Visit note: six-station water-bath heat pipe tester

The customer makes cooling modules for notebooks and checks each heat pipe before it is soldered in. Today one person dips pipes by hand and reads a meter. They want a free-standing tester that takes six pipes, each started on its own, dips the lower end in hot water and records how fast the upper part warms. Other module makers have asked for the same with small changes. I expect 20 a year, ordered in ones and twos.

- Pipes: 3 to 10 mm diameter, 250 to 500 mm long, up to 0.3 kg, held upright. At least 30 mm must be under water within 1 s of the start of the dip.
- Temperature is read by contact at two points above the water, 50 to 170 mm apart as set. The widest spacing is needed only on pipes of 300 mm and over.
- Water at 80 °C, reached from 20 °C within 45 minutes.
- The operator stands in front and reaches no more than 650 mm from the front edge. A 22 inch monitor and a keyboard are wanted. The keyboard's support must take 100 N.
- Space: 1400 wide, 1150 deep, 2000 mm high. It must roll through a 900 mm door when stowed for transport. Dry mass up to 280 kg.
- On site: 220 V single phase, 6.4 kW, from an IEC 60309 63 A connector; air at 0.5 MPa; tap water at 3 bar; an open drain.
- Electrics to IEC 60204-1. After an emergency stop the stations must stay where they are, and a caught finger must come free.

Works cost should stay near 15,000 euros.

We cut, bend, weld, turn and mill in house. Suppliers nearby do castings, mouldings, printed parts, grinding, heat treatment, coating, circuit boards and rubber.

The designer's answer:

**Moving the pipe, not the water**

Six pipes start independently, so I can't raise one bath to all of them. Six small pots would allow it, but each would need its own heater and control, and six temperatures would have to agree. I take one common bath and lower each pipe into it.

The operator's reach sets the order from front to back: keyboard, buttons, bath, then the guides, with the monitor behind. The pipes stand 222 mm behind the frame's front and the keyboard shelf projects 325 mm, which makes a reach of 547 mm.

I space the stations 170 mm apart. The base plates are 168 wide, so the row is 5 x 170 + 168 = 1018 mm and fits on a deck 1200 wide. At a pitch of 200 everything grows by 150 and the feet reach 1400, the whole allowance. At 170 they span 1250.

**How far to dip**

The water stands 226 mm deep, 47 mm below the top of the lid. A pipe loaded with its end just clear of the lid and lowered by 90 mm goes 90 - 47 = 43 mm under. At 120 mm/s that takes 90 / 120 = 0.75 s. A dip of 80 mm would leave only 3 mm for loading by eye; 90 leaves 13.

A motor and screw for each station would give any profile, but this job has two positions, and six motors with drives would eat into the 15,000 euros. I use a round air cylinder, bore 20, with an 8 mm through rod. A long stop nut on the tail rod sets the stroke. The gap under it could catch a finger, so it runs with 1 mm of play in a turned aluminium tube, screwed on the cylinder's upper nose. The rod's cap is 12 mm long, as one of 22 would meet the lock nut. The force is 264 mm² x 0.5 MPa = 132 N. The moving parts and pipe weigh about 2 kg, or 20 N. If all of that hung at the pipe, 118 mm before the posts, it would press the bushing edges with 20 x 118 / 25 = 94 N each. At a friction of 0.2 that adds 38 N, so 58 N is needed.

The carriage runs on two 16 mm hardened posts in polymer-lined flanged bushings. The top plate clamps anywhere on the posts, 95 down or 45 up from its normal setting, to suit pipe length. At the highest setting a 50 N pull by hand bends the pair by about 1 mm; 12 mm posts would give 3.3 mm.

Each lift valve has its centre open to exhaust and sits on a pilot check block. Without power or air the carriage stays put, and two bleed buttons let it down for service.

**Gripping 3 to 10 mm without resetting**

One fixed vee and one moving jaw would be simpler. But in a 90 degree vee the centre of a 10 mm pipe lies 5 mm from that of a 3 mm pipe, and a temperature plunger lined up with the large one would miss the small one with its 3 mm tip. So two jaws close together, with fingers that pass between each other.

A flat 16 mm cylinder pushes a crosshead whose two pins run in slanted slots in the levers. With 100 N and a friction of 0.15 in the slots, each jaw presses a 10 mm pipe with about 38 N, and a thinner one harder. Even 31 N a jaw holds 2 x 31 x 1.41 x 0.2 = 17 N along the pipe, which weighs 3 N. The pins work 12.5 mm below the rod's axis, so runners on the crosshead take the tilt in grooves of the clamp body. The levers are hardened 420 stainless, ground on both faces. Jaws and plungers are phenolic laminate, which draws little heat from the pipe.

Each pipe thermocouple sits in a sprung plunger pressing with 2 to 4 N on a stiff pipe. The lower one is in the clamp head. The upper one comes forward on a twin-rod cylinder sharing the clamp's valve. The clamp head hangs on a slotted plate, so the two points can be set from 38 to 189 mm apart.

**Forty litres of hot water above the electrics**

The bath is 1000 x 180 mm inside and holds 1000 x 180 x 226 mm = 41 litres. Three 2 kW screw-plug heaters need 41 x 4.19 x 60 / 6 = 1720 s, or 29 minutes plus losses. They enter through the tank's ends, so a heater changes with a side panel off. A pump keeps the water even. The tank is 1.5 mm stainless 304, folded and TIG-welded, wrapped in 25 mm felt inside a galvanised jacket.

It hangs from the deck, a 15 mm plate of 6061 that also carries the stations and monitor. In steel the deck would weigh 44 kg more and take the machine from 235 to 279 kg, right at the limit.

Filling passes a double check valve, a 4 l/min regulator and a solenoid. The overflow has no valve. A tray under the bath drains through the floor. The computer and pump stand under the tray, the switchgear and controls behind it in a welded splash box with a closed roof, and cables enter its side after a drip loop. Inlet and isolator have their backs inside the box too. Total draw is 29 A at 220 V, 6.4 kW, behind a 50 A breaker with a 30 mA leakage trip. Float switch, thermostat and the temperature controller's alarm lie in series with the contactor's coil.

**Making twenty a year**

This volume pays for no tooling. The frame is sawn 50 x 3 tube, welded and powder-coated; panels, doors and console are laser-cut, and the doors and console folded. Most station parts are milled from 6061 and anodised, with mating bores and seats cut in one holding. Posts are cut from bought shafting. The felt and rubber pieces are knife-cut. Cylinders, valves, heaters, pump, controls, computer and monitor are bought.

The keyboard shelf is 12 mm PVC on hinges, with two swing-out brackets. Folded down, it leaves the machine about 800 mm deep. Castors are rated at 150 kg. Drained and on a level floor each carries about 235 / 4 = 59 kg. On uneven ground a diagonal pair can carry it all, 118 kg each, which is too much for castors of 100 kg. Even the 280 kg allowed puts only 280 / 2 = 140 kg on each. The machine is rolled empty.

**Leads, assembly and service**

Lift cylinders get 6 mm tubes and heads 4 mm. Each pair of stations drops through the deck in one wrapped bundle, with slack to the rear for the height and spacing settings. Pipe thermocouples end in miniature plugs at the station, so one changes without opening the cabinet.

The welded frame gets its feet, pump, air plate, splash box, computer and tray first, then the console. The deck comes down with the tank already hung and wrapped. Stations are built on the bench and screwed on. Monitor, shelf, doors, rear panel, hoses and side panels follow. Each button group lifts out after two screws, and a rear hatch opens the electrics.

**Check against the brief**

- Pipe range and 0.3 kg: met by calculation, with 17 N of grip on 3 N of pipe and an upper point 220 mm up a pipe of 250; the grip is to be tested at both ends of the range.
- Separate starts: met, as each station has its own button and valves. The control and recording software is still to be written.
- Immersion: met, 43 mm in 0.75 s for 30 mm in 1 s, once the throttles are set. No stop sets the pipe's height, so it is loaded by eye and must end within 13 mm of the lid.
- Sensor spacing: met, 38 to 189 mm for 50 to 170. Contact is missed on thin pipes: at 170 mm one of 3 mm, even in solid copper, resists with 3 x 110000 x 4 / 170³ = 0.27 N/mm. The upper plunger bends it 0.5 mm aside and presses with 0.1 N. A rest must back the pipe there. On a 500 mm pipe the upper point sits 140 mm below the end, as the posts are no taller.
- 80 °C in 45 minutes: 29 minutes plus losses, to be tested.
- Reach: met for loading, 547 mm of 650. The spacing screws face the rear and are set from behind. May your setter work there, or must they face the front?
- Size: met, 1250 x 1001 x 1809 mm of 1400 x 1150 x 2000, without site hoses and mains connector. Whether the connector and its cable fit the 163 mm left behind the inlet is to be worked out. Door: met for width, about 800 mm of 900; a raised threshold is to be tested, as it can put the whole machine on two castors.
- Dry mass: met by estimate, 235 kg of 280.
- Keyboard support, 100 N: to be tested at a front corner, which stands 78 mm in front of the brackets and up to 150 mm beside them.
- Supplies: met for 0.5 MPa, 3 bar and the drain, with 18 l/min out for 4 in. The 6.4 kW drawn leaves nothing for heaters above their rating, so their tolerance must be settled.
- IEC 60204-1: missed at the stop button, which needs a yellow background; the rest is to be tested.
- Emergency stop: carriages hold and jaws go slack; to be tested. Missed for a finger caught by a carriage, which stays caught until the bleed buttons are pressed. An interlocked guard for each station must keep fingers out, so that one can be loaded while the others run. Carriages 152 mm wide, with air tubes that bow out to 162, leave 170 - 162 = 8 mm for the guards' sides, and their shape, switches and fit are still to be worked out.
- Works cost: not costed, which must be done before release. Air instead of motors, folded sheet instead of tooling, and bought units serve it.

Some weak spots remain. Slack jaws free a finger but may let a pipe slip into the bath. A light spring must keep more than 3 / (2 x 1.41 x 0.2) = 5.3 N on each jaw, to hold the pipe yet yield to a finger. Its place and exact force are still to be worked out, and both duties need a test. At the widest spacing the upper plunger tips the pipe with up to 4 x 189 = 756 Nmm, and jaws only 22 mm high must hold that until a rest does; it needs a test. At the lowest height two rubber buffers under the clamp head end the dip 186 - 95 - 90 = 1 mm above the base plate. If the head is let down there, the top plate must go up by as much, or they land on it. The stop nut can't make up for it, as a dip under 47 + 30 = 77 mm puts too little of the pipe under water. The tray holds about 7 litres, so it copes with leaks but not a burst tank, against which the computer and pump still need a cover. There is no height for an air gap in the filling line, and some water authorities may ask for one. Does yours? If so, a break tank and pump must be added.

The model that follows has no station guards, jaw springs or upper rests yet. All three hold up its release, and so do the open questions of the spacing screws and the air gap.

design.py (build123d, millimetres) builds the pieces and their assembly, and ends with product, the parts list, where each made piece names the folder of its shop programs. Its other words: bodies: what moves as one, the first standing still; joins: how the copies of a body hold; joints: a tree, each at 0 in the pose drawn; stops: copies that meet at the end of a range; loops: pins that close a linkage; springs: their two ends; cables: drawn only; order: each copy with the way it comes from, and how far; show: about six seconds of the product at work; carries: the load of its use; yearly: how many are made in a year; spec: the ratings, loads, sizes and flows of such a product; drives: what moves each axis; tools: tool points with their payload. Part 1 of 5:

FILE: design.py
"""Six-station water-bath heat pipe tester.

Each station grips a heat pipe upright, presses two thermocouples on it and dips its lower end through the lid into hot water.
"""
from math import cos, radians, sin, tan

from build123d import *


UP, DOWN, LEFT, RIGHT, FRONT, BACK = (0, 0, 1), (0, 0, -1), (-1, 0, 0), (1, 0, 0), (0, -1, 0), (0, 1, 0)
SIDES = (-1, 1)
CUT = Mode.SUBTRACT
PITCH = {3: 0.5, 4: 0.7, 5: 0.8, 6: 1, 8: 1.25, 16: 2}  # ISO 261 coarse
CORE = {3: 2.5, 4: 3.3, 5: 4.2, 6: 5, 8: 6.8, 16: 14}
CLEAR = {3: 3.4, 4: 4.5, 5: 5.5, 6: 6.6, 8: 9}  # ISO 273 medium
SINK = 2.24  # ISO 10642 head over thread size
G1, G34, G12, G14, G18 = (33.25, 2.309), (26.44, 1.814), (20.96, 1.814), (13.16, 1.337), (9.73, 0.907)  # ISO 228 diameter and pitch
LEAD_IN = 0.5
CLINCH_HOLE, SMALL_CLINCH_HOLE = 6.4, 4.2  # self-clinching nuts M5 and M3
RIVET_NUT = {5: (7, 4.5, 12), 6: (9, 5, 15)}  # flush rivet nuts: hole, start and end of the thread
GROMMET_GRIP = 0.6  # rubber over its hole

# ---- Frame: x across from the middle, y back from its front face, z up from the floor
WIDTH, DEPTH = 1200, 600
TUBE, TUBE_WALL, TUBE_R = 50, 3, 5
FRAME_Z, FRAME_TOP = 118, 810
LEG_X, FRONT_Y, REAR_Y = (WIDTH - TUBE) / 2, TUBE / 2, DEPTH - TUBE / 2
LEG_L, LONG_RAIL_L, SIDE_RAIL_L = FRAME_TOP - FRAME_Z, WIDTH - 2 * TUBE, DEPTH - 2 * TUBE
LOW_RAIL_Z, TOP_RAIL_Z = FRAME_Z + TUBE / 2, FRAME_TOP - TUBE / 2
LINTEL_Z, TRAY_RAIL_Z = 693, 425
FLOOR_Z, FLOOR_T, FLOOR_LIP, WELD_GAP = FRAME_Z + TUBE, 2, 30, 0.1
CORNER_L, CORNER_W, CORNER_T = 195, 100, 12
CORNER_Z = FRAME_Z - CORNER_T
FOOT_D, FOOT_H, FOOT_HEX, FOOT_STUD_TOP = 100, 22, 40, 150
CASTOR_X, CASTOR_Y, CASTOR_TRAIL, CASTOR_PLATE_T, WHEEL_D, WHEEL_Z = 452, 45, 27, 3, 75, 39
CASTOR_HOLES = [(sx * 36, sy * 30) for sx in SIDES for sy in SIDES]

# ---- Panels and doors
SKIN_T, REAR_T = 1.5, 2
PANEL_Z, PANEL_H, PANEL_LAP, PANEL_SCREW_IN = (FRAME_Z + FRAME_TOP) / 2, 640, 24, 12
PANEL_SCREW_Z = TOP_RAIL_Z - PANEL_SCREW_IN - PANEL_Z
SIDE_SCREWS, REAR_SCREWS, LEG_SCREWS = (-200, 0, 200), (-480, -160, 160, 480), (-250, -140, 140, 250)
FAN_Y, FAN_Z, FAN_OPENING, FAN_T, FILTER_T, FAN_GUARD_T = 170, 290, 114, 38, 8, 2
FAN_HOLES = [(sx * 52.5, sy * 52.5) for sx in SIDES for sy in SIDES]  # 120 mm fan
VENT_L, VENT_W, VENT_PITCH = 80, 5, 14
INLET_X, ISOLATOR_X, MAINS_Z, INLET_D, ISOLATOR_D, MAINS_T = 470, 300, 695, 72, 56, 8
MAINS_HOLES = [(sx * 38.5, sy * 42.5) for sx in SIDES for sy in SIDES]  # IEC 60309 63 A flange
FILL_X, OVERFLOW_X, DRAIN_X, AIR_PORT_X = -528, -470, -400, -200
PORT_Z, UNION_L, STEM_Z, TAP_TURN = 230, 36, 32, 90
NIPPLE_L, SOLENOID_Z, SOLENOID_L = 22, -10, 102
HATCH_W, HATCH_H, HATCH_Z, HATCH_OPENING = 554, 466, 405, (480, 430)
HATCH_HOLES = [(sx * 265, sy * 200) for sx in SIDES for sy in SIDES]
DOOR_W, DOOR_H, DOOR_D, DOOR_T, DOOR_GAP, DOOR_Y, DOOR_Z = 545.5, 496, 20, 2, 1.5, 1, 418
DOOR_X = DOOR_GAP + DOOR_W / 2
PIVOT_X, PIVOT_Y, DOOR_PIN_D, DOOR_PLAY, PIVOT_L, DOOR_TILT = 522, 11, 6, 2, 5, 3
DOOR_SWING = 143
PULL_X, PULL_W, PULL_H, PULL_CUT_W, PULL_CUT_H = 54.5, 43, 108, 36, 100
CATCH_X, CATCH_Y, CATCH_T, CATCH_HOLES = 110, 34, 3, (-17, 17)

# ---- Console and keyboard shelf
CONSOLE_D, CONSOLE_H, CONSOLE_T, CONSOLE_END_T, CONSOLE_TAB_L, CONSOLE_TAB_H = 85, 125, 2, 3, 90, 100
CONSOLE_Z = FRAME_TOP - CONSOLE_H / 2
CONSOLE_BOLT_X, CONSOLE_BOLT_Z, BOLT_HOLE, BOLT_WASHER_T, ACCESS_D = 535, TOP_RAIL_Z - CONSOLE_Z, 8, 2, 17  # the bolts float by 1.5
BUTTON_Y, BUTTON_PITCH, BUTTON_D, BUTTON_L, BUTTON_PIN_Y = -42, 28, 16, 28, 4
BUTTON_X = [k * BUTTON_PITCH for k in range(-2, 3)]
STOP_X, STOP_D = 540, 22
KEYED_HOLE = {BUTTON_D: (16.2, 1.7, 17.9), STOP_D: (22.3, 3.2, 24.1)}  # IEC 60947-5-1: diameter, width of the key recess, size over it
BUTTON_PLATE_L, BUTTON_PLATE_W, PLATE_SCREW_X, WINDOW_PLAY = 164, 56, 76, 2
BUTTON_Z = FRAME_TOP + SKIN_T
HAND_HOLE = 50  # under stop button and selector
BOARD_L, BOARD_W, BOARD_T, BOARD_R, BOARD_HOLE, PLUG_Y = 140, 44, 1.6, 2, 1.6, -14
DATA_X, DATA_Z, DATA_W, DATA_H, DATA_T = 534, 756, 118, 82, 0.8
SHELF_W, SHELF_D, SHELF_T, SHELF_TOP, SHELF_GAP = 604, 238, 12, 805, 2
SHELF_Y, SHELF_Z = -CONSOLE_D - SHELF_GAP - SHELF_D / 2, SHELF_TOP - SHELF_T
SHELF_HOLE_X, SHELF_HOLE_Y, SHELF_HOLE_D = 178, -112, 28
HINGE_X, HINGE_Y, HINGE_Z, LEAF_T = 262, -102, 788, 4
HINGE_SHELF_HOLES = [(sx * 15, y) for sx in SIDES for y in (-10, -28)]
HINGE_WALL_HOLES = [(sx * 15, -26) for sx in SIDES]
WING_X, WING_Y, WING_Z, WING_L, WING_T, WING_BASE_T = (-204, 152), -97, 738, 150, 8, 3
WING_SCREW_X, WING_SCREW_Z = 27, (-32, 32)
PAD_W, PAD_H, PAD_T = 80, 116, 5
SHELF_FOLD, WING_FOLD = 92, 92

# ---- Deck and monitor stand
DECK_T = 15
DECK_Z = FRAME_TOP + DECK_T
DECK_SCREW_X = (-490, -165, 165, 490)
OPENING_L, OPENING_W, OPENING_R, OPENING_Y = 960, 150, 10, 199
LOOM_X, LOOM_Y, LOOM_HOLE, LOOM_D = (-390, 0, 390), 425, 50, 34
UPRIGHT_X, UPRIGHT_Y, UPRIGHT_W, UPRIGHT_D, UPRIGHT_L = 150, 470, 40, 80, 587
UPRIGHT_PORTS = (-UPRIGHT_W / 2, UPRIGHT_W / 2)
STAND_W, STAND_D, STAND_T, STAND_Y = 600, 230, 8, 485
STAND_Z = DECK_Z + UPRIGHT_L
MONITOR_W, MONITOR_H, MONITOR_Y, MONITOR_LIFT = 500, 316, 440, 73
VIDEO_X, VIDEO_Y, VIDEO_HOLE, CORD_D, CORD_PITCH = -150, 530, 30, 7, 10

# ---- Bath
TANK_L, TANK_W, TANK_H, TANK_T, TANK_Y = 1000, 180, 250, 1.5, 202
FLANGE_T, FLANGE_L, FLANGE_W, END_LAP = 6, 1064, 232, 2
GASKET_T, GASKET_SHUT = 2, 1.6  # squeezed by a fifth, down to ISO 7089 washers in its holes
FLANGE_Z = FRAME_TOP - GASKET_SHUT - FLANGE_T
TANK_Z = FRAME_TOP - GASKET_SHUT - TANK_H
TANK_WALL_H = FLANGE_Z - TANK_Z
TANK_SCREWS = [(208 * (k - 2.5), sy * 104) for k in range(6) for sy in SIDES]
SOCKET_L, SOCKET_THREAD_L, SOCKET_STEP, SOCKET_PLAY = 24, 15, 4, 0.3
BOSS_D, OVERFLOW_D, SOCKET_D = 44, 36, 30
SOCKET_CORE = {G1: 30.75, G34: 24.5, G12: 19}
HEATER_Z, HEATER_L, HEATERS = 40, 420, {-1: (0,), 1: (-58, 0)}  # above the tank's floor; two at the right end
SUCTION_X, OUTLET_Y, TANK_EARTH_Z = -330, 40, 170
SEAL_T, BONDED_SEAL = 2.5, {G1: (33.9, 42.8), G34: (27.05, 34.9), G12: (21.5, 28.6)}
TAIL_D, HOSE_D, HOSE_ON, HOSE_GRIP, ELBOW_Y, ELBOW_Z = {G12: 13, G34: 19}, {G12: 19, G34: 26}, 18, 0.6, 44, 24
WALL_SOCKETS = {"fill": (-450, 205), "float": (-250, 185), "thermostat": (-130, 110), "level": (-30, 226), "Pt100": (90, 140), "thermocouple": (190, 140), "return": (470, 175)}
STANDPIPE_D, STANDPIPE_L, RETURN_D, RETURN_IN, RETURN_R, RETURN_L, PIPE_WALL = 28, 230, 22, 45, 44, 50, 1.5
GUARD_L, GUARD_W, GUARD_H, GUARD_Y, GUARD_HOLE, GUARD_PITCH = 890, 112, 78, -20, 10, 34  # it lifts out in front of the probes
WOOL_T, WOOL_TOP, JACKET_T, JACKET_LIP = 25, 797, 1, 24
JACKET_L, JACKET_W = TANK_L + 2 * (TANK_T + WOOL_T), TANK_W + 2 * (TANK_T + WOOL_T)
JACKET_Z = TANK_Z - TANK_T - WOOL_T
JACKET_SCREWS = [(x, sy * (JACKET_W / 2 + 15)) for x in (-480, 0, 480) for sy in SIDES]
TRAY_L, TRAY_W, TRAY_H, TRAY_T, TRAY_Y, DAM_X = 1190, 280, 25, 1, 210, 540
TRAY_Z = TRAY_RAIL_Z + TUBE / 2
SPOUT_X, SPOUT_Y, SPOUT_L, SPOUT_WALL, TRAY_HOSE_END = 500, 320, 30, 1, 125
TRAY_SCREWS = [(sx * (LEG_X - PANEL_SCREW_IN), DEPTH / 2 + y) for sx in SIDES for y in SIDE_SCREWS[:2]]
LID_L, LID_W, LID_T, LID_SEAL_T, LID_HOLE = 990, 174, 2, 4, 42
LID_Z = DECK_Z + LID_SEAL_T
LID_KEY, LID_PIN_D, LID_PIN_L, LID_PIN_HOLE = (340, 81), 5, 20, 7  # the lid seats one way round only
RIB_L, RIB_W, RIB_H, RIB_PLAY = OPENING_L - 2 * OPENING_R, 16, 16, 1.5
HANDLE_X, HANDLE_Y, HANDLE_L, HANDLE_H, HANDLE_PITCH = 296, 165, 114, 40, 94

# ---- Inside the cabinet
PUMP_X, PUMP_Y, MOUNT_H = SUCTION_X, 170, 15
PUMP_HOLES = [(sx * 58, sy * 45) for sx in SIDES for sy in SIDES]
PC_X, PC_Y, PC_L, PC_W, PC_H = 230, 190, 300, 200, 90
PC_HOLES = [(sx * (PC_L / 2 + 14), sy * 70) for sx in SIDES for sy in SIDES]
PLATE_T = 2
EARTH_X, EARTH_Y, DECK_EARTH_X, DECK_EARTH_Y, TOOTHED_T = -60, 340, -75, 440, 0.6
DOOR_EARTH_X, DOOR_EARTH_Z, REAR_EARTH_X, REAR_EARTH_Z, HATCH_EARTH, STUD_FLANGE_T = 440, 280, 150, 700, (120, -185), 1
AIR_X, AIR_Y, AIR_W, AIR_H, AIR_FOOT = -195, 500, 340, 400, 45
AIR_FOOT_HOLES = [(x, -28) for x in (-140, 0, 140)]
BANK_X, BANK_Z, BANK_T, VALVE_PITCH = (-85, 85), 320, 25, 19
BANK_HOLES, BANK_INLET, INLET_L, PILOT_T = [(-66, 0), (66, 0)], (-50, -29, 12), 22, 22
AIR_SET_X, AIR_SET_Z, AIR_SET_HOLES = (-80, -8, 110), 150, [(-17, 40), (17, 40)]  # filter-regulator, dump valve, clamp regulator
BOX_X, BOX_Y, BOX_W, BOX_H, BOX_D = 275, 458, 510, 586, 140
BOX_Z = FLOOR_Z + BOX_H / 2
BOX_FOOT_HOLES = [(sx * 200, z) for sx in SIDES for z in (30, 76)]
RIM_SEAL_W, RIM_SEAL_T = 10, 3
ENTRY_L, ENTRY_W, ENTRY_RIM, ENTRY_T, ENTRY_DEPTH = 86, 36, 11, 5, 105  # the cut-out of a size 16 industrial connector
# Height of each entry plate, its columns, and the cables that it seals
ENTRIES = {"Cord entry": (300, 2, [3, 3, 4, 6, 6] + 6 * [CORD_D]), "Lead entry": (540, 4, 12 * [1.3] + 16 * [2] + 2 * [3.5]), "Signal entry": (665, 2, 3 * [4] + 9 * [5] + 2 * [6])}
BACKPLATE_W, BACKPLATE_H, SPACER_L = 480, 440, 10
BACKPLATE_HOLES = [(sx * 229, sy * 209) for sx in SIDES for sy in SIDES]
# Middle and length of the power, control and signal rails, and of the ducts for 220 V and 24 V
RAILS, RAIL_SCREW_IN = [(0, -105, 460), (50, 35, 350), (50, 180, 350)], 8
DUCTS, DUCT_SCREW_IN, DUCT_PITCH = [(0, -190, 430), (50, 120, 330)], 25, 20
SINK_X, SINK_Y, SINK_H, SINK_HOLES, SSR_Y, SSR_HOLES = -180, 85, 45, (-105, 105), (-60, 0, 60), (-23.8, 23.8)
# rail, left edge as seen through the hatch, width, height, depth
DIN_UNITS = {"Main breaker": (0, -213, 36, 82, 74), "Control breaker": (0, -174, 18, 82, 74), "Heater breakers": (0, -153, 54, 82, 74), "Contactor": (0, -96, 45, 80, 85),
             "Power supply": (0, -46, 40, 110, 105), "Terminal row": (0, 4, 100, 60, 48), "Earth terminals": (0, 110, 100, 60, 48),
             "Safety relay": (1, -156.5, 22.5, 100, 105), "PID unit": (1, -131, 45, 96, 90), "Input module": (1, -83, 32, 100, 86), "Controller": (1, -15, 175, 90, 86),
             "Signal terminals": (2, -150, 300, 60, 48)}
TERMINALS = {"Terminal row": 15, "Earth terminals": 15, "Signal terminals": 55}

# ---- Station: x from its middle, y from the line of its posts, z above the floor
STATION_PITCH, POST_Y, PIPE_Y = 170, 340, -118
STATIONS = [STATION_PITCH * (k - 2.5) for k in range(6)]
BASE_W, BASE_FRONT, BASE_BACK, BASE_T, BASE_SEAT = 168, -22, 48, 10, 4
BASE_SCREWS = [(sx * 28, 26) for sx in SIDES]
POST_X, POST_D, POST_L, POST_TAP = 57, 16, 455, 22
POST_Z = DECK_Z + BASE_T - BASE_SEAT
TOP_W, TOP_D, TOP_T, TOP_Z, TOP_BORE, SLIT, PINCH_X = 150, 40, 15, 1222, 16.03, 1.5, 70
NOSE_D, NOSE_PITCH, NOSE_L, NOSE_HOLE = 22, 1.5, 22, 22.5  # M22 x 1.5 nose of a 20 mm round cylinder
CYLINDER_Z, CYLINDER_L, COVER_D, COVER_L, BARREL_D, BORE_D, ROD_D = TOP_Z + TOP_T, 178, 27, 20, 22, 20, 8
CYLINDER_TOP = CYLINDER_Z + CYLINDER_L + NOSE_L
PORTS_Z, REED_Z, MARKER_Z = (COVER_L / 2, CYLINDER_L - COVER_L / 2), (66, 142), 103  # above the top plate
DIP, STOP_NUT_L, STOP_NUT_THREAD, ROD_END, ROD_TIP, CAP_L = 90, 50, 14, 1173, 1594, 12
NUT_COVER_D, NUT_COVER_BORE, NUT_COVER_L = 28, 24, 125  # its rim stays above the foot of the stop nut
CARRIAGE_W, CARRIAGE_D, CARRIAGE_T, CARRIAGE_Z, TONGUE_W, TONGUE_Y = 152, 52, 12, 1148, 60, -62
CARRIAGE_TOP = CARRIAGE_Z + CARRIAGE_T
BUSH_D, BUSH_L, BUSH_FLANGE_T, BUSH_HOLES = 28, 37, 6, [(sx * 11, sy * 15.5) for sx in SIDES for sy in SIDES]  # the outline and holes of LMH16
FLOAT_H = 25
HANGER_W, HANGER_T, HANGER_Z, HANGER_L, SLOT_X, SLOT_W, SLOT_Z = 55, 6, 1040, 208, 18, 6.5, (1081, 1236)
HANGER_Y = CARRIAGE_D / 2
GUIDE_W, GUIDE_D = HANGER_W + 0.06, 3  # the hanger's groove in the carriage
DOWEL_X, DOWEL_Z, DOWEL_L, DOWEL_SLOT = 22, 1046, 12, 5
HEAD_W, HEAD_H, HEAD_Z, HEAD_FRONT, NOSE_Z = 55, 25, 1029, -106, 11
HEAD_TOP, HEAD_AXIS = HEAD_Z + HEAD_H, HEAD_Z + NOSE_Z
BUFFER_D, BUFFER_H, BUFFERS = 10, 8, [(sx * 22, 10) for sx in SIDES]
ANGLE_LEG, ANGLE_T, ANGLE_SCREW_Z, ANGLE_SCREWS = 25, 5, 17, [(sx * 22, 10) for sx in SIDES]
FACE_T, FACE_H, FACE_LIFT, FACE_SCREW_X = 3, 28, 0.5, 14  # the levers pass under it
REST_T, REST_W, REST_ANGLE, REST_APEX, REST_R = 4, 36, 150, 7, 3  # the vee that the pipe is laid in
POCKET_W, POCKET_H, POCKET_FRONT, POCKET_R = 33, 21, -75, 5.5
GRIP_W, GRIP_H, GRIP_Y, GRIP_L, GRIP_STROKE, GRIP_SCREWS = 32, 20, -26, 50, 20, [(sx * 12, -16) for sx in SIDES]
GRIP_AXIS = HEAD_Z + POCKET_H - GRIP_H / 2
GRIP_PORT_X, GRIP_PORT_Z, FITTING_D, FITTING_L = (4, 12), HEAD_Z + 5.5, 7, 14  # twin fittings: to the valve, to the sensor cylinder
CROSS_W, CROSS_D, CROSS_H, CROSS_Y = 32, 10, GRIP_H - 0.3, -42
WAY_W, WAY_H, WAY_R, WAY_FRONT, WAY_MOUTH = 37, 4, 6, -74, 1.25  # the crosshead's two greased grooves, level with the cylinder's axis
RUNNER_L, RUNNER_PLAY, NOTCH_W, NOTCH_R, LAND_T = 20, 0.1, 14, 3, 1  # its runners, and the land between them that the rod pushes on
COUPLING_D, COUPLING_GRIP, COUPLING_PLAY, COUPLING_BORE = 5, 8, 0.2, 11  # it floats on a shoulder screw in the rod
GRIP_ROD_Y = CROSS_Y + CROSS_D / 2 + LAND_T
PIN_X, PIN_D, PIN_L, PRESS_HOLE, SLIP_HOLE = 12, 4, 24, 3.98, 4.03
LEVER_T, LEVER_PLAY, LEVER_X, LEVER_Y, LEVER_PIN_D, LEVER_BOSS, CAM_W = 3, 0.03, 22, -12, 5, 5.5, 4.1
PIVOT_GRIP, GRINDING_STOCK = 3.2, 0.5
LEVER_Z = HEAD_Z - LEVER_PLAY - LEVER_T
JAW_OPEN = 10
JAW_T, JAW_D, JAW_H, JAW_SHUT_X, JAW_Y, JAW_SCREW_X, JAW_SCREW_Y = 13, 20, 22, 0.3, -120, 9, (-4.5, 4.5)
VEE_W, VEE_ANGLE, VEE_X, VEE_Y = 13, 90, 1.4, -117.4  # its apex with the jaw shut; for pipes of 3 to 10
FINGER_T, FINGER_PLAY = 2.6, 0.3
KEEPER_D, KEEPER_T, KEEPER_RIB, KEEPER_Y, KEEPER_SCREWS = 16, 4, 9, -84, (-4, 4)
COLLAR_D, COLLAR_L, PLUNGER_D, PLUNGER_L, TIP_D, TIP_L, PLUNGER_PLAY, PLUNGER_TRAVEL = 11.9, 8, 10, 4, 4, 6.2, 0.2, 4
CONE_D, CONE_L = 3, 2
PLUNGER_BORE, PLUNGER_DEPTH, SPRING_SEAT_D, SPRING_SEAT_L, PROBE_D, LEAD_HOLE, LEAD_BUSH_L = 12, COLLAR_L + PLUNGER_TRAVEL, 7, 6, 1.5, 3, 4
SPRING_D, SPRING_WIRE, SPRING_COILS, SPRING_FREE, SPRING_FITTED = 6.5, 0.5, 5, 14, SPRING_SEAT_L + PLUNGER_TRAVEL
TWIN_W, TWIN_H, TWIN_Y, TWIN_L, TWIN_PLATE_Y, TWIN_STROKE, TWIN_ROD_X = 54, 21, -71, 57, -80, 10, 13
TWIN_SCREW_Y, TWIN_PORT_Y, TWIN_PLATE_X, TWIN_BORE_DEPTH = (-53, -29), -54, 8, 4.5
SEAT_W, SEAT_DEPTH, SEAT_R = TWIN_W + 0.15, 1, 3  # lines up the twin-rod cylinder
TWIN_Z, SEAT_BACK = CARRIAGE_TOP - SEAT_DEPTH, TWIN_Y + TWIN_L + SEAT_R
JACK_W, JACK_L, JACK_T, JACK_Y, JACK_Z = 16, 20, 8, sum(TWIN_SCREW_Y) / 2, 1084  # miniature thermocouple connectors, under the carriage and behind the hanger
BRACKET_T, BRACKET_H, BRACKET_TAB_H, BRACKET_SCREW_Z = 4, 44, 10, 1168
BLOCK_W, BLOCK_D, BLOCK_H, BLOCK_Z, BLOCK_SCREW_X, BLOCK_BORE_DEPTH = 80, 18, 21, 1136, 28, 6
BLOCK_Y, BLOCK_AXIS = TWIN_PLATE_Y - BRACKET_T, BLOCK_Z + BLOCK_H / 2
HEIGHT_RANGE = [-95, 45]
SPACING_RANGE = [CARRIAGE_Z + CARRIAGE_T / 2 - SLOT_Z[1] - (SLOT_W - 5) / 2, CARRIAGE_Z - HEAD_TOP - ANGLE_LEG]


def swung(x, y, angle):
    """The point x, y turned about the origin."""
    return x * cos(radians(angle)) - y * sin(radians(angle)), x * sin(radians(angle)) + y * cos(radians(angle))


# The ends of the cam slot, from the lever's pivot with the jaw shut
CAM_SHUT = (PIN_X - LEVER_X, CROSS_Y - GRIP_STROKE - LEVER_Y)
CAM_OPEN = swung(PIN_X - LEVER_X, CROSS_Y - LEVER_Y, -JAW_OPEN)
JAW_HOLES = [(JAW_SCREW_X - LEVER_X, JAW_Y + y - LEVER_Y) for y in JAW_SCREW_Y]


# ---------------------------------------------------------------- features
def at(x, y, z, way=UP, turn=0):
    """A place whose own z points along way; on a wall, its own y points up."""
    return Plane((x, y, z), RIGHT if way[2] else Vector(UP).cross(Vector(way)), way).location * Rot(0, 0, turn)


def about(size, middle=0):
    return middle - size / 2, middle + size / 2


def block(xs, ys, zs, mode=Mode.ADD):
    with Locations((min(xs), min(ys), min(zs))):
        Box(abs(xs[1] - xs[0]), abs(ys[1] - ys[0]), abs(zs[1] - zs[0]), align=Align.MIN, mode=mode)


def rods(d, starts, way, length, mode=Mode.ADD):
    with Locations(*[at(*p, way) for p in starts]):
        Cylinder(d / 2, length, align=(Align.CENTER, Align.CENTER, Align.MIN), mode=mode)


def disc(d, z0, z1, mode=Mode.ADD):
    rods(d, [(0, 0, z0)], UP, z1 - z0, mode)


def hexagon(flats, z0, z1):
    with BuildSketch(Plane.XY.offset(z0)) as section:
        RegularPolygon(flats / 2, 6, major_radius=False)
    extrude(section.sketch, z1 - z0)


def turned(*profile):
    """A body of revolution about z through (radius, z) points."""
    with BuildSketch(Plane.XZ) as section:
        Polygon(*profile, align=None)
    revolve(section.sketch, Axis.Z)


def drill(d, starts, way, depth):
    rods(d, starts, way, depth, CUT)


def blind_tap(size, starts, way, depth):
    drill(size, starts, way, depth)
    drill(CORE[size], starts, way, depth + 2 * PITCH[size])


def mouths(d, starts, way, depth=LEAD_IN):
    """A 45 degree lead-in or countersink on holes of diameter d."""
    with Locations(*[at(*p, way) for p in starts]):
        Cone(d / 2 + depth, d / 2, depth, align=(Align.CENTER, Align.CENTER, Align.MIN), mode=CUT)


def countersunk(size, starts, way, depth):
    drill(CLEAR[size], starts, way, depth)
    mouths(CLEAR[size], starts, way, (SINK * size - CLEAR[size]) / 2)


def rivet_holes(size, starts, way):
    """Holes in a tube's wall, eased for the small heads of flush rivet nuts."""
    drill(RIVET_NUT[size][0], starts, way, TUBE_WALL)
    mouths(RIVET_NUT[size][0], starts, way)


def level(points, z):
    return [(x, y, z) for x, y in points]


def circles(d, points):
    with Locations(*points):
        Circle(d / 2, mode=CUT)


def keyed_hole(size):
    """The mounting hole of a control, with the recess that keeps it from turning."""
    d, width, over = KEYED_HOLE[size]
    with BuildSketch(mode=Mode.PRIVATE) as hole:
        Circle(d / 2)
        Rectangle(over - d / 2, width, align=(Align.MIN, Align.CENTER))
    return hole.sketch


def vents(points, rows):
    with Locations(*points):
        with GridLocations(0, VENT_PITCH, 1, rows):
            SlotOverall(VENT_L, VENT_W, mode=CUT)


def fold(plane, line, t, length):
    """Sheet t thick with square bends of inside radius t: one face follows line, the metal lies to its left."""
    line = [Vector(p) for p in line]
    left = [Vector(UP).cross((b - a).normalized()) * t for a, b in zip(line, line[1:])]
    other = [p + a + b for p, a, b in zip(line, [Vector(), *left], [*left, Vector()])]
    with BuildSketch(plane) as section:
        Polygon(*[(p.X, p.Y) for p in line + other[::-1]], align=None)
        for k in range(1, len(line) - 1):
            outer, inner = (line[k], other[k])[::1 if left[k - 1].cross(left[k]).Z > 0 else -1]
            fillet(section.vertices().sort_by_distance(outer)[0], 2 * t)
            fillet(section.vertices().sort_by_distance(inner)[0], t)
    extrude(section.sketch, length / 2, both=True)


def channel(width, height):
    return [(-width / 2, height), (-width / 2, 0), (width / 2, 0), (width / 2, height)]


def tray(length, width, height, t):
    """A pan on z = 0 with four flanges up and relieved corners."""
    fold(Plane.XZ, channel(length, height), t, width - 5 * t)
    fold(Plane.YZ, channel(width, height), t, length - 5 * t)


def box_tube(plane, length):
    with BuildSketch(plane) as section:
        RectangleRounded(TUBE, TUBE, TUBE_R)
        RectangleRounded(TUBE - 2 * TUBE_WALL, TUBE - 2 * TUBE_WALL, TUBE_R - TUBE_WALL, mode=CUT)
    extrude(section.sketch, length / 2, both=True)


# ---------------------------------------------------------------- frame
LEG_BOLT = [(0, -TUBE / 2, CONSOLE_Z - CONSOLE_BOLT_Z - PANEL_Z)]
RAIL_BOLTS = [(sx * CONSOLE_BOLT_X, -TUBE / 2, 0) for sx in SIDES]
LEG_PANEL_HOLES = [(PANEL_SCREW_IN, TUBE / 2, z) for z in LEG_SCREWS]
RAIL_DECK_HOLES = [(x, 0, TUBE / 2) for x in DECK_SCREW_X]
RAIL_PANEL_HOLES = {sz: [(x, TUBE / 2, -sz * PANEL_SCREW_IN) for x in REAR_SCREWS] for sz in SIDES}
RAIL_PIVOT_HOLES = [(sx * PIVOT_X, PIVOT_Y - FRONT_Y, TUBE / 2) for sx in SIDES]
RAIL_CATCH_HOLES = [(sx * CATCH_X + x, CATCH_Y - FRONT_Y, TUBE / 2) for sx in SIDES for x in CATCH_HOLES]
RAIL_SIDE_HOLES = [(x, PANEL_SCREW_IN, TUBE / 2) for x in SIDE_SCREWS]
CORNER_FOOT = (LEG_X - WIDTH / 2, FRONT_Y)
CORNER_HOLES = [(CASTOR_X + x - WIDTH / 2, CASTOR_Y + y) for x, y in CASTOR_HOLES]
FLOOR_HOLES = ([(PUMP_X + x, PUMP_Y + y) for x, y in PUMP_HOLES] + [(PC_X + x, PC_Y + y) for x, y in PC_HOLES]
               + [(AIR_X + x, AIR_Y + y) for x, y in AIR_FOOT_HOLES] + [(BOX_X - x, BOX_Y + z) for x, z in BOX_FOOT_HOLES])
FLOOR_NUTS = [(x, DEPTH / 2 - y, 0) for x, y in FLOOR_HOLES + [(EARTH_X, EARTH_Y)]]


def opposite(points):
    """The same points on a tube's rear wall, where a screw and its key go in."""
    return [(x, -y, z) for x, y, z in points]


def make_front_leg():
    with BuildPart() as leg:
        box_tube(Plane.XY, LEG_L)
        drill(BOLT_HOLE, LEG_BOLT, BACK, TUBE_WALL)
        drill(ACCESS_D, opposite(LEG_BOLT), FRONT, TUBE_WALL)
    return leg.part


def make_rear_leg():
    """The left one; the right one is the same turned over."""
    with BuildPart() as leg:
        box_tube(Plane.XY, LEG_L)
        rivet_holes(5, LEG_PANEL_HOLES, FRONT)
    return leg.part


def make_door_rail():
    with BuildPart() as rail:
        box_tube(Plane.YZ, LONG_RAIL_L)
        rivet_holes(6, RAIL_PIVOT_HOLES, DOWN)
        rivet_holes(5, RAIL_CATCH_HOLES, DOWN)
    return rail.part


def make_top_front_rail():
    with BuildPart() as rail:
        box_tube(Plane.YZ, LONG_RAIL_L)
        rivet_holes(6, RAIL_DECK_HOLES, DOWN)
        drill(BOLT_HOLE, RAIL_BOLTS, BACK, TUBE_WALL)
        drill(ACCESS_D, opposite(RAIL_BOLTS), FRONT, TUBE_WALL)
    return rail.part


def make_top_rear_rail():
    with BuildPart() as rail:
        box_tube(Plane.YZ, LONG_RAIL_L)
        rivet_holes(6, RAIL_DECK_HOLES, DOWN)
        rivet_holes(5, RAIL_PANEL_HOLES[1], FRONT)
    return rail.part


def make_low_rear_rail():
    with BuildPart() as rail:
        box_tube(Plane.YZ, LONG_RAIL_L)
        rivet_holes(5, RAIL_PANEL_HOLES[-1], FRONT)
    return rail.part


def make_side_rail():
    with BuildPart() as rail:
        box_tube(Plane.YZ, SIDE_RAIL_L)
        rivet_holes(5, RAIL_SIDE_HOLES, DOWN)
    return rail.part


def make_corner_plate():
    with BuildPart() as plate:
        with BuildSketch():
            Rectangle(CORNER_L, CORNER_W, align=(Align.MAX, Align.MIN))
            circles(16, [CORNER_FOOT])
            circles(8, CORNER_HOLES)
        extrude(amount=CORNER_T / 2, both=True)
    return plate.part


def make_floor():
    with BuildPart() as floor:
        tray(LONG_RAIL_L - 2 * WELD_GAP, SIDE_RAIL_L - 2 * WELD_GAP, FLOOR_LIP, FLOOR_T)
        drill(CLINCH_HOLE, FLOOR_NUTS, UP, FLOOR_T)
        drill(HOSE_D[G12] + 1, [(SPOUT_X, DEPTH / 2 - SPOUT_Y, 0)], UP, FLOOR_T)
    return floor.part


# ---------------------------------------------------------------- panels and doors
FAN_AT = (DEPTH / 2 - FAN_Y, FAN_Z - PANEL_Z)
DOOR_PIVOTS = {sy: (PIVOT_X - DOOR_X, sy * DOOR_H / 2, PIVOT_Y - DOOR_Y) for sy in SIDES}
DOOR_PIN_HOLE = DOOR_PIN_D + 0.2
HATCH_AT = (-BOX_X, HATCH_Z - PANEL_Z)
REAR_LEG_SCREWS = [(sx * (LEG_X - PANEL_SCREW_IN), z) for sx in SIDES for z in LEG_SCREWS]
REAR_NUTS = ([(u - x, v + MAINS_Z - PANEL_Z, 0) for x in (INLET_X, ISOLATOR_X) for u, v in MAINS_HOLES] + [(HATCH_AT[0] + u, HATCH_AT[1] + v, 0) for u, v in HATCH_HOLES])


def panel_outline(opening, screws):
    RectangleRounded(opening + 2 * PANEL_LAP, PANEL_H, 5)
    circles(CLEAR[6], [(x, sz * PANEL_SCREW_Z) for x in screws for sz in SIDES])


def make_left_panel():
    with BuildPart() as panel:
        with BuildSketch():
            panel_outline(SIDE_RAIL_L, SIDE_SCREWS)
            circles(FAN_OPENING, [FAN_AT])
            circles(CLEAR[4], [(FAN_AT[0] + x, FAN_AT[1] + y) for x, y in FAN_HOLES])
        extrude(amount=SKIN_T)
    return panel.part


def make_right_panel():
    with BuildPart() as panel:
        with BuildSketch():
            panel_outline(SIDE_RAIL_L, SIDE_SCREWS)
            vents([(x, 190) for x in (-100, 0, 100)], 8)
        extrude(amount=SKIN_T)
    return panel.part


def make_rear_panel():
    with BuildPart() as panel:
        with BuildSketch():
            panel_outline(LONG_RAIL_L, REAR_SCREWS)
            circles(CLEAR[6], REAR_LEG_SCREWS)
            vents([(x, 190) for x in (100, 200, 300)], 8)
            for x, d in ((INLET_X, INLET_D), (ISOLATOR_X, ISOLATOR_D)):
                circles(d + 1, [(-x, MAINS_Z - PANEL_Z)])
            circles(21.5, [(-x, PORT_Z - PANEL_Z) for x in (FILL_X, DRAIN_X, AIR_PORT_X)])  # G1/2
            circles(27, [(-OVERFLOW_X, PORT_Z - PANEL_Z)])  # G3/4
            with Locations(HATCH_AT):
                RectangleRounded(*HATCH_OPENING, 5, mode=CUT)
        extrude(amount=REAR_T)
        drill(CLINCH_HOLE, REAR_NUTS, UP, REAR_T)
    return panel.part


def make_rear_hatch():
    with BuildPart() as hatch:
        with BuildSketch():
            RectangleRounded(HATCH_W, HATCH_H, 5)
            circles(CLEAR[6], HATCH_HOLES)
            vents([(x, sy * 165) for x in (SINK_X, SINK_X + 100) for sy in SIDES], 4)
        extrude(amount=SKIN_T)
    return hatch.part


def make_door():
    with BuildPart() as door:
        tray(DOOR_W, DOOR_H, DOOR_D, DOOR_T)
        block(about(PULL_CUT_W, PULL_X - DOOR_X), about(PULL_CUT_H), (0, DOOR_T), CUT)
        for sy, pivot in DOOR_PIVOTS.items():
            drill(DOOR_PIN_HOLE, [pivot], (0, -sy, 0), DOOR_T)
    return door.part


# ---------------------------------------------------------------- console
CONSOLE_HINGE_NUTS = [(sx * HINGE_X + x, -CONSOLE_D, HINGE_Z + z - CONSOLE_Z) for sx in SIDES for x, z in HINGE_WALL_HOLES]
PAD_X = [wing - sx * WING_SCREW_X for sx, wing in zip(SIDES, WING_X)]
PAD_TAPS = [(0, WING_Z + z - CONSOLE_Z) for z in WING_SCREW_Z]
CONSOLE_WING_HOLES = [(x, -CONSOLE_D, z) for x in PAD_X for _, z in PAD_TAPS]
CONSOLE_END_NUTS = [(x - WIDTH / 2, 0, sz * CONSOLE_BOLT_Z) for x in (LEG_X, CONSOLE_BOLT_X) for sz in SIDES]
SHELF_SCREWS = [(sx * HINGE_X + x, HINGE_Y + y - SHELF_Y) for sx in SIDES for x, y in HINGE_SHELF_HOLES]
BOARD_PINS = [(x, sy * BUTTON_PIN_Y) for x in BUTTON_X for sy in SIDES]
PLATE_SCREWS = [(sx * PLATE_SCREW_X, 0) for sx in SIDES]
CONSOLE_PLATE_NUTS = [(station + x, BUTTON_Y) for station in STATIONS for x, _ in PLATE_SCREWS]
HAND_HOLES = [(sx * STOP_X, BUTTON_Y) for sx in SIDES]


def make_console():
    with BuildPart() as console:
        fold(Plane.YZ, [(0, CONSOLE_H / 2), (-CONSOLE_D, CONSOLE_H / 2), (-CONSOLE_D, -CONSOLE_H / 2), (0, -CONSOLE_H / 2)], CONSOLE_T, WIDTH)
        with BuildSketch(Plane.XY.offset(CONSOLE_H / 2)):
            with Locations(*[(station, BUTTON_Y) for station in STATIONS]):
                RectangleRounded(BOARD_L + WINDOW_PLAY, BOARD_W + WINDOW_PLAY, BOARD_R)
            for size, spot in zip((BUTTON_D, STOP_D), HAND_HOLES):
                with Locations(spot):
                    add(keyed_hole(size))
        extrude(amount=-CONSOLE_T, mode=CUT)
        drill(SMALL_CLINCH_HOLE, level(CONSOLE_PLATE_NUTS, CONSOLE_H / 2), DOWN, CONSOLE_T)
        drill(HAND_HOLE, level(HAND_HOLES, -CONSOLE_H / 2), UP, CONSOLE_T)
        drill(CLINCH_HOLE, CONSOLE_HINGE_NUTS, BACK, CONSOLE_T)
        drill(CLEAR[5], CONSOLE_WING_HOLES, BACK, CONSOLE_T)
    return console.part


def make_button_plate():
    """It lifts out of the console with a station's lamps, buttons and board."""
    with BuildPart() as plate:
        with BuildSketch():
            RectangleRounded(BUTTON_PLATE_L, BUTTON_PLATE_W, 3)
            circles(CLEAR[3], PLATE_SCREWS)
            with Locations(*[(x, 0) for x in BUTTON_X]):
                add(keyed_hole(BUTTON_D), mode=CUT)
        extrude(amount=SKIN_T)
    return plate.part


def make_wing_pad():
    """Backs the console's sheet where a bracket of the shelf bears."""
    with BuildPart() as pad:
        with BuildSketch():
            RectangleRounded(PAD_W, PAD_H, 5)
            circles(5, PAD_TAPS)
        extrude(amount=PAD_T)
    return pad.part


def make_console_end():
    depth, height = CONSOLE_D - CONSOLE_T - WELD_GAP, CONSOLE_H - 2 * (CONSOLE_T + WELD_GAP)
    with BuildPart() as end:
        fold(Plane.XY, [(0, -depth), (0, 0), (-CONSOLE_TAB_L, 0)], CONSOLE_END_T, CONSOLE_TAB_H)
        block((-CONSOLE_END_T, 0), (-depth, -2.5 * CONSOLE_END_T), about(height))
        fillet(end.edges().filter_by(Axis.X).group_by(Axis.Y)[0], CONSOLE_T)
        drill(CLINCH_HOLE, CONSOLE_END_NUTS, FRONT, CONSOLE_END_T)
    return end.part


def make_data_plate():
    with BuildPart() as plate:
        with BuildSketch():
            RectangleRounded(DATA_W, DATA_H, 3)
        extrude(amount=DATA_T)
    return plate.part


def make_keyboard_shelf():
    with BuildPart() as shelf:
        with BuildSketch():
            RectangleRounded(SHELF_W, SHELF_D, 3)
            circles(SHELF_HOLE_D, [(SHELF_HOLE_X, SHELF_HOLE_Y - SHELF_Y)])
        extrude(amount=SHELF_T)
        countersunk(4, level(SHELF_SCREWS, SHELF_T), DOWN, SHELF_T)
    return shelf.part


def make_button_board():
    with BuildPart() as board:
        with BuildSketch():
            RectangleRounded(BOARD_L, BOARD_W, BOARD_R)
            circles(BOARD_HOLE, BOARD_PINS)
        extrude(amount=BOARD_T)
    return board.part


# ---------------------------------------------------------------- deck and monitor stand
DECK_SCREWS = [(x, y) for x in DECK_SCREW_X for y in (FRONT_Y, REAR_Y)]
DECK_TANK_HOLES = [(x, TANK_Y + y) for x, y in TANK_SCREWS]
DECK_JACKET_TAPS = [(x, TANK_Y + y) for x, y in JACKET_SCREWS]
DECK_BLIND_TAPS = DECK_JACKET_TAPS + [(DECK_EARTH_X, DECK_EARTH_Y)]
DECK_STATION_TAPS = [(station + x, POST_Y + y) for station in STATIONS for x, y in BASE_SCREWS]
UPRIGHT_SCREWS = [(sx * UPRIGHT_X, UPRIGHT_Y + y) for sx in SIDES for y in UPRIGHT_PORTS]
JACKET_TAP, UPRIGHT_TAP = 9, 24
DECK_KEY_HOLE = (LID_KEY[0], OPENING_Y + LID_KEY[1])


def make_deck():
    with BuildPart() as deck:
        with BuildSketch():
            RectangleRounded(WIDTH, DEPTH, 3, align=(Align.CENTER, Align.MIN))
            with Locations((0, OPENING_Y)):
                RectangleRounded(OPENING_L, OPENING_W, OPENING_R, mode=CUT)
            circles(LOOM_HOLE, [(x, LOOM_Y) for x in LOOM_X])
            circles(VIDEO_HOLE, [(VIDEO_X, VIDEO_Y)])
            circles(CLEAR[6], DECK_TANK_HOLES)
            circles(CLEAR[8], UPRIGHT_SCREWS)
            circles(8, DECK_STATION_TAPS)
            circles(LID_PIN_HOLE, [DECK_KEY_HOLE])
        extrude(amount=DECK_T)
        countersunk(6, level(DECK_SCREWS, DECK_T), DOWN, DECK_T)
        blind_tap(5, level(DECK_BLIND_TAPS, 0), UP, JACKET_TAP)
    return deck.part


def upright_section():
    """40 x 80 slot profile with 8 mm slots, two screw ports and one void."""
    slot = [(-4, 0), (4, 0), (4, 3.5), (9.5, 3.5), (9.5, 6.5), (4, 12), (-4, 12), (-9.5, 6.5), (-9.5, 3.5), (-4, 3.5)]
    faces = [Pos(sx * UPRIGHT_W / 2, y) * Rot(0, 0, sx * 90) for sx in SIDES for y in UPRIGHT_PORTS] + [Pos(0, -UPRIGHT_D / 2), Pos(0, UPRIGHT_D / 2) * Rot(0, 0, 180)]
    with BuildSketch() as section:
        RectangleRounded(UPRIGHT_W, UPRIGHT_D, 3)
        with Locations(*faces):
            Polygon(*slot, align=None, mode=CUT)
        Polygon((-16, -6), (-12, -6), (-5, -12), (5, -12), (12, -6), (16, -6), (16, 6), (12, 6), (5, 12), (-5, 12), (-12, 6), (-16, 6), align=None, mode=CUT)
        circles(CORE[8], [(0, y) for y in UPRIGHT_PORTS])
    return section.sketch


def make_upright():
    with BuildPart() as upright:
        extrude(upright_section(), UPRIGHT_L)
        drill(8, [(0, y, 0) for y in UPRIGHT_PORTS], UP, UPRIGHT_TAP)
        drill(8, [(0, y, UPRIGHT_L) for y in UPRIGHT_PORTS], DOWN, UPRIGHT_TAP)
    return upright.part


def make_monitor_shelf():
    with BuildPart() as shelf:
        with BuildSketch():
            with Locations((0, STAND_Y)):
                RectangleRounded(STAND_W, STAND_D, 3)
            circles(VIDEO_HOLE, [(VIDEO_X, VIDEO_Y)])
        extrude(amount=STAND_T)
        countersunk(8, level(UPRIGHT_SCREWS, STAND_T), DOWN, STAND_T)
    return shelf.part


# ---------------------------------------------------------------- bath; the origin is the middle of the tank's floor
def socket_hole(d):
    return d - SOCKET_STEP + SOCKET_PLAY


def make_tank_shell():
    with BuildPart() as shell:
        fold(Plane.YZ, [(y, z - TANK_T) for y, z in channel(TANK_W + 2 * TANK_T, TANK_WALL_H + TANK_T)[1:]], TANK_T, TANK_L)
        drill(socket_hole(SOCKET_D), [(x, TANK_W / 2, z) for x, z in WALL_SOCKETS.values()], BACK, TANK_T)
        drill(socket_hole(SOCKET_D), [(x, OUTLET_Y, 0) for x in (DRAIN_X, SUCTION_X)], DOWN, TANK_T)
        drill(socket_hole(OVERFLOW_D), [(OVERFLOW_X, OUTLET_Y, 0)], DOWN, TANK_T)
    return shell.part


def make_tank_front():
    with BuildPart() as wall:
        block(about(TANK_L), (0, TANK_WALL_H), (0, TANK_T))
    return wall.part


def tank_end(heaters):
    with BuildPart() as end:
        with BuildSketch():
            with Locations((0, TANK_WALL_H)):
                Rectangle(TANK_W + 2 * (TANK_T + END_LAP), TANK_WALL_H + TANK_T + END_LAP, align=(Align.CENTER, Align.MAX))
            circles(socket_hole(BOSS_D), [(y, HEATER_Z) for y in heaters])
        extrude(amount=TANK_T)
    return end.part


def make_left_tank_end():
    return tank_end(HEATERS[-1])


def make_right_tank_end():
    return tank_end(HEATERS[1])


def tank_ring(t, hole):
    with BuildPart() as ring:
        with BuildSketch():
            RectangleRounded(FLANGE_L, FLANGE_W, 5)
            Rectangle(TANK_L, TANK_W, mode=CUT)
            circles(hole, TANK_SCREWS)
        extrude(amount=t)
    return ring.part


def make_tank_flange():
    return tank_ring(FLANGE_T, 6)


def make_tank_gasket():
    return tank_ring(GASKET_T, 13)


def socket(d, thread):
    """A weld socket that stands on the tank's skin, with its pilot in the wall."""
    with BuildPart() as boss:
        disc(d, 0, SOCKET_L)
        disc(d - SOCKET_STEP, -TANK_T, 0)
        chamfer(boss.edges().sort_by(Axis.Z)[-1], LEAD_IN)
        disc(SOCKET_CORE[thread], -TANK_T, SOCKET_L, CUT)
        disc(thread[0], SOCKET_L - SOCKET_THREAD_L, SOCKET_L, CUT)
    return boss.part


def make_heater_boss():
    return socket(BOSS_D, G1)


def make_overflow_socket():
    return socket(OVERFLOW_D, G34)


def make_socket():
    return socket(SOCKET_D, G12)


def make_standpipe():
    with BuildPart() as pipe:
        disc(STANDPIPE_D, 0, STANDPIPE_L)
        disc(STANDPIPE_D - 2 * PIPE_WALL, 0, STANDPIPE_L, CUT)
    return pipe.part


def make_return_tube():
    with BuildPart() as pipe:
        with BuildLine():
            FilletPolyline((0, 0, 0), (0, -RETURN_IN - RETURN_R, 0), (0, -RETURN_IN - RETURN_R, -RETURN_R - RETURN_L), radius=RETURN_R)
        with BuildSketch(Plane.XZ):
            Circle(RETURN_D / 2)
            Circle(RETURN_D / 2 - PIPE_WALL, mode=CUT)
        sweep()
    return pipe.part


def make_heater_cover():
    with BuildPart() as cover:
        fold(Plane.YZ, channel(GUARD_W, GUARD_H), TANK_T, GUARD_L)
        with BuildSketch():
            with GridLocations(GUARD_PITCH, GUARD_PITCH, 25, 3):
                Circle(GUARD_HOLE / 2)
        extrude(amount=TANK_T, mode=CUT)
        with BuildSketch(Plane.XZ):
            with Locations((0, GUARD_H)):
                with GridLocations(GUARD_L / 3, 0, 3, 1):
                    RectangleRounded(GUARD_L / 3 - 40, GUARD_H, 10)
        extrude(amount=GUARD_W, both=True, mode=CUT)
    return cover.part


WOOL_H = WOOL_TOP - TANK_Z + TANK_T


def wool(length, width, middle, holes, d, windows=()):
    with BuildPart() as slab:
        with BuildSketch():
            with Locations((0, middle)):
                Rectangle(length, width)
            for point in holes:
                circles(d, [point])
            for point in windows:
                circles(70, [point])
        extrude(amount=WOOL_T)
    return slab.part


def make_floor_wool():
    return wool(TANK_L, JACKET_W - 2 * TANK_T, 0, [(x, -OUTLET_Y) for x in (OVERFLOW_X, DRAIN_X, SUCTION_X)], OVERFLOW_D + 8)


def make_front_wool():
    return wool(TANK_L, WOOL_H, WOOL_H / 2 - TANK_T, [], 0)


def make_rear_wool():
    return wool(TANK_L, WOOL_H, WOOL_H / 2 - TANK_T, [(-x, z) for x, z in WALL_SOCKETS.values()], SOCKET_D + 8)

def end_wool(heaters, windows=()):
    return wool(JACKET_W - 2 * TANK_T, WOOL_H + WOOL_T, (WOOL_H - WOOL_T) / 2 - TANK_T, [(y, HEATER_Z) for y in heaters], BOSS_D + 8, windows)


def make_left_wool():
    return end_wool(HEATERS[-1], [(0, TANK_EARTH_Z - 15)])


def make_right_wool():
    return end_wool(HEATERS[1])


JACKET_HALF, JACKET_H = JACKET_W / 2 + JACKET_T, FRAME_TOP - JACKET_Z - JACKET_T


def make_jacket():
    with BuildPart() as jacket:
        fold(Plane.YZ, [(3 * JACKET_T - JACKET_HALF, -JACKET_T), (JACKET_HALF, -JACKET_T), (JACKET_HALF, JACKET_H), (JACKET_HALF + JACKET_LIP, JACKET_H)], JACKET_T, JACKET_L)
        drill(CLEAR[5], level(JACKET_SCREWS[1::2], JACKET_H), UP, JACKET_T)
        drill(OVERFLOW_D + 4, [(x, JACKET_W / 2, z + TANK_Z - JACKET_Z) for x, z in WALL_SOCKETS.values()], BACK, JACKET_T)
        drill(OVERFLOW_D + 4, [(x, OUTLET_Y, 0) for x in (OVERFLOW_X, DRAIN_X, SUCTION_X)], DOWN, JACKET_T)
    return jacket.part


def make_jacket_front():
    """Its lower lip carries the free edge of the jacket's floor."""
    with BuildPart() as front:
        fold(Plane.YZ, [(-JACKET_HALF - JACKET_LIP, JACKET_H), (-JACKET_HALF, JACKET_H), (-JACKET_HALF, -2 * JACKET_T), (JACKET_LIP - JACKET_HALF, -2 * JACKET_T)], JACKET_T, JACKET_L)
        drill(CLEAR[5], level(JACKET_SCREWS[::2], JACKET_H), UP, JACKET_T)
    return front.part


def make_drip_tray():
    with BuildPart() as pan:
        fold(Plane.YZ, channel(TRAY_W, TRAY_H), TRAY_T, TRAY_L)
        drill(CLEAR[6], [(x, y - TRAY_Y, 0) for x, y in TRAY_SCREWS], UP, TRAY_T)
        drill(TAIL_D[G12] + 2 * WELD_GAP, [(SPOUT_X, SPOUT_Y - TRAY_Y, 0)], UP, TRAY_T)
    return pan.part


def make_tray_spout():
    with BuildPart() as spout:
        disc(TAIL_D[G12], 0, SPOUT_L)
        disc(TAIL_D[G12] - 2 * SPOUT_WALL, 0, SPOUT_L, CUT)
    return spout.part


def make_tray_dam():
    with BuildPart() as dam:
        with BuildSketch() as outline:
            Rectangle(TRAY_W - 2 * (TRAY_T + WELD_GAP), TRAY_H - TRAY_T, align=(Align.CENTER, Align.MIN))
            fillet(outline.vertices().group_by(Axis.Y)[0], TRAY_T)
        extrude(amount=TRAY_T)
    return dam.part


HANDLE_SCREWS = [(sx * HANDLE_X + x, HANDLE_Y - OPENING_Y) for sx in SIDES for x in about(HANDLE_PITCH)]


def make_lid():
    with BuildPart() as lid:
        with BuildSketch():
            RectangleRounded(LID_L, LID_W, 4)
            circles(LID_HOLE, [(x, POST_Y + PIPE_Y - OPENING_Y) for x in STATIONS])
            circles(CLEAR[6], HANDLE_SCREWS)
        extrude(amount=LID_T)
    return lid.part


def make_lid_rib():
    with BuildPart() as rib:
        fold(Plane.YZ, [(-RIB_W, 0), (0, 0), (0, RIB_H)], TANK_T, RIB_L)
    return rib.part


def make_lid_seal():
    with BuildPart() as seal:
        with BuildSketch():
            RectangleRounded(LID_L, LID_W, 4)
            RectangleRounded(OPENING_L + 2, OPENING_W + 2, OPENING_R, mode=CUT)
            circles(LID_PIN_D + 1, [LID_KEY])
        extrude(amount=LID_SEAL_T)
    return seal.part


# ---------------------------------------------------------------- electrics and air
AIR_NUTS = [(bank + x, 0, BANK_Z + z) for bank in BANK_X for x, z in BANK_HOLES] + [(unit + x, 0, AIR_SET_Z + z) for unit in AIR_SET_X for x, z in AIR_SET_HOLES]
DIN_SCREWS = [(x, y) for middle, y, length in RAILS for x in about(length - 2 * RAIL_SCREW_IN, middle)]
DUCT_SCREWS = [(x, y) for middle, y, length in DUCTS for x in about(length - 2 * DUCT_SCREW_IN, middle)]
SINK_SCREWS = [(SINK_X, SINK_Y + y) for y in SINK_HOLES]
BACKPLATE_NUTS = DIN_SCREWS + DUCT_SCREWS + SINK_SCREWS
BOX_NUTS = [(x, y + HATCH_Z - BOX_Z) for x, y in BACKPLATE_HOLES]
ENTRY_AT = {name: (z - BOX_Z, ENTRY_DEPTH - PLATE_T) for name, (z, *_) in ENTRIES.items()}


def make_valve_plate():
    with BuildPart() as plate:
        fold(Plane.YZ, [(-AIR_FOOT, 0), (PLATE_T, 0), (PLATE_T, AIR_H)], PLATE_T, AIR_W)
        drill(CLEAR[5], level(AIR_FOOT_HOLES, 0), UP, PLATE_T)
        drill(CLINCH_HOLE, AIR_NUTS, BACK, PLATE_T)
    return plate.part


def make_splash_box():
    """Roof, back and floor; the ends are welded in all round, and the rear panel closes it."""
    with BuildPart() as box:
        fold(Plane.YZ, channel(BOX_H, BOX_D), PLATE_T, BOX_W)
        drill(CLINCH_HOLE, level(BOX_NUTS, 0), UP, PLATE_T)
        drill(CLEAR[5], [(x, -BOX_H / 2, z) for x, z in BOX_FOOT_HOLES], BACK, PLATE_T)
    return box.part


def box_end(windows):
    with BuildPart() as end:
        with BuildSketch() as outline:
            Rectangle(BOX_H - 2 * (PLATE_T + WELD_GAP), BOX_D - PLATE_T, align=(Align.CENTER, Align.MIN))
            fillet(outline.vertices().group_by(Axis.Y)[0], PLATE_T)
            for window in windows:
                with Locations(window):
                    RectangleRounded(ENTRY_L, ENTRY_W, 2, mode=CUT)
        extrude(amount=PLATE_T)
    return end.part


def make_left_box_end():
    return box_end(ENTRY_AT.values())


def make_right_box_end():
    return box_end([])


def make_rim_seal():
    """It lies between the rear panel and the box's roof and ends, squeezed by a third."""
    width, height = BOX_W - PLATE_T, BOX_H - 1.5 * PLATE_T
    with BuildPart() as seal:
        with BuildSketch():
            Rectangle(width + RIM_SEAL_W, height + RIM_SEAL_W / 2, align=(Align.CENTER, Align.MIN))
            Rectangle(width - RIM_SEAL_W, height - RIM_SEAL_W / 2, align=(Align.CENTER, Align.MIN), mode=CUT)
        extrude(amount=RIM_SEAL_T)
    return seal.part


def make_backplate():
    with BuildPart() as plate:
        with BuildSketch():
            RectangleRounded(BACKPLATE_W, BACKPLATE_H, 5)
            circles(CLEAR[5], BACKPLATE_HOLES)
            circles(CLINCH_HOLE, BACKPLATE_NUTS)
        extrude(amount=PLATE_T)
    return plate.part


# ---------------------------------------------------------------- station
POSTS = [(sx * POST_X, 0) for sx in SIDES]
POST_SEAT_D = POST_D + 0.1
BUSH_SCREWS = [(post + x, y) for post, _ in POSTS for x, y in BUSH_HOLES]
CARRIAGE_REAR_TAPS, CARRIAGE_TAP = [(sx * SLOT_X, HANGER_Y, CARRIAGE_T / 2) for sx in SIDES], 11
HANGER_TAPS = [(sx * SLOT_X, HEAD_TOP + ANGLE_SCREW_Z - HANGER_Z) for sx in SIDES]
LEVER_PIVOTS = [(sx * LEVER_X, LEVER_Y) for sx in SIDES]
KEEPER_TAPS = [(0, KEEPER_Y + y) for y in KEEPER_SCREWS]
FACE_SCREWS = [(sx * FACE_SCREW_X, 0) for sx in SIDES]
BLOCK_SCREWS = [(sx * BLOCK_SCREW_X, 0) for sx in SIDES]
BRACKET_SCREWS = [(sx * TWIN_PLATE_X, BRACKET_SCREW_Z - BLOCK_AXIS) for sx in SIDES]
HEAD_TAP = {3: 7.5, 4: 8.5}
VEE_DEPTH = VEE_W / 2 / tan(radians(VEE_ANGLE / 2))
REST_DEPTH = REST_W / 2 / tan(radians(REST_ANGLE / 2))
DOWEL_HOLES = [(sx * DOWEL_X, HANGER_Y, DOWEL_Z - HEAD_Z) for sx in SIDES]
WAY_MOUTHS = [(sx * POCKET_W / 2, HANGER_Y, GRIP_AXIS - HEAD_Z) for sx in SIDES]
COUPLING_DEPTH = CROSS_D + LAND_T + COUPLING_PLAY - COUPLING_GRIP
HANGER_DOWELS = [(sx * DOWEL_X, DOWEL_Z - HANGER_Z) for sx in SIDES]
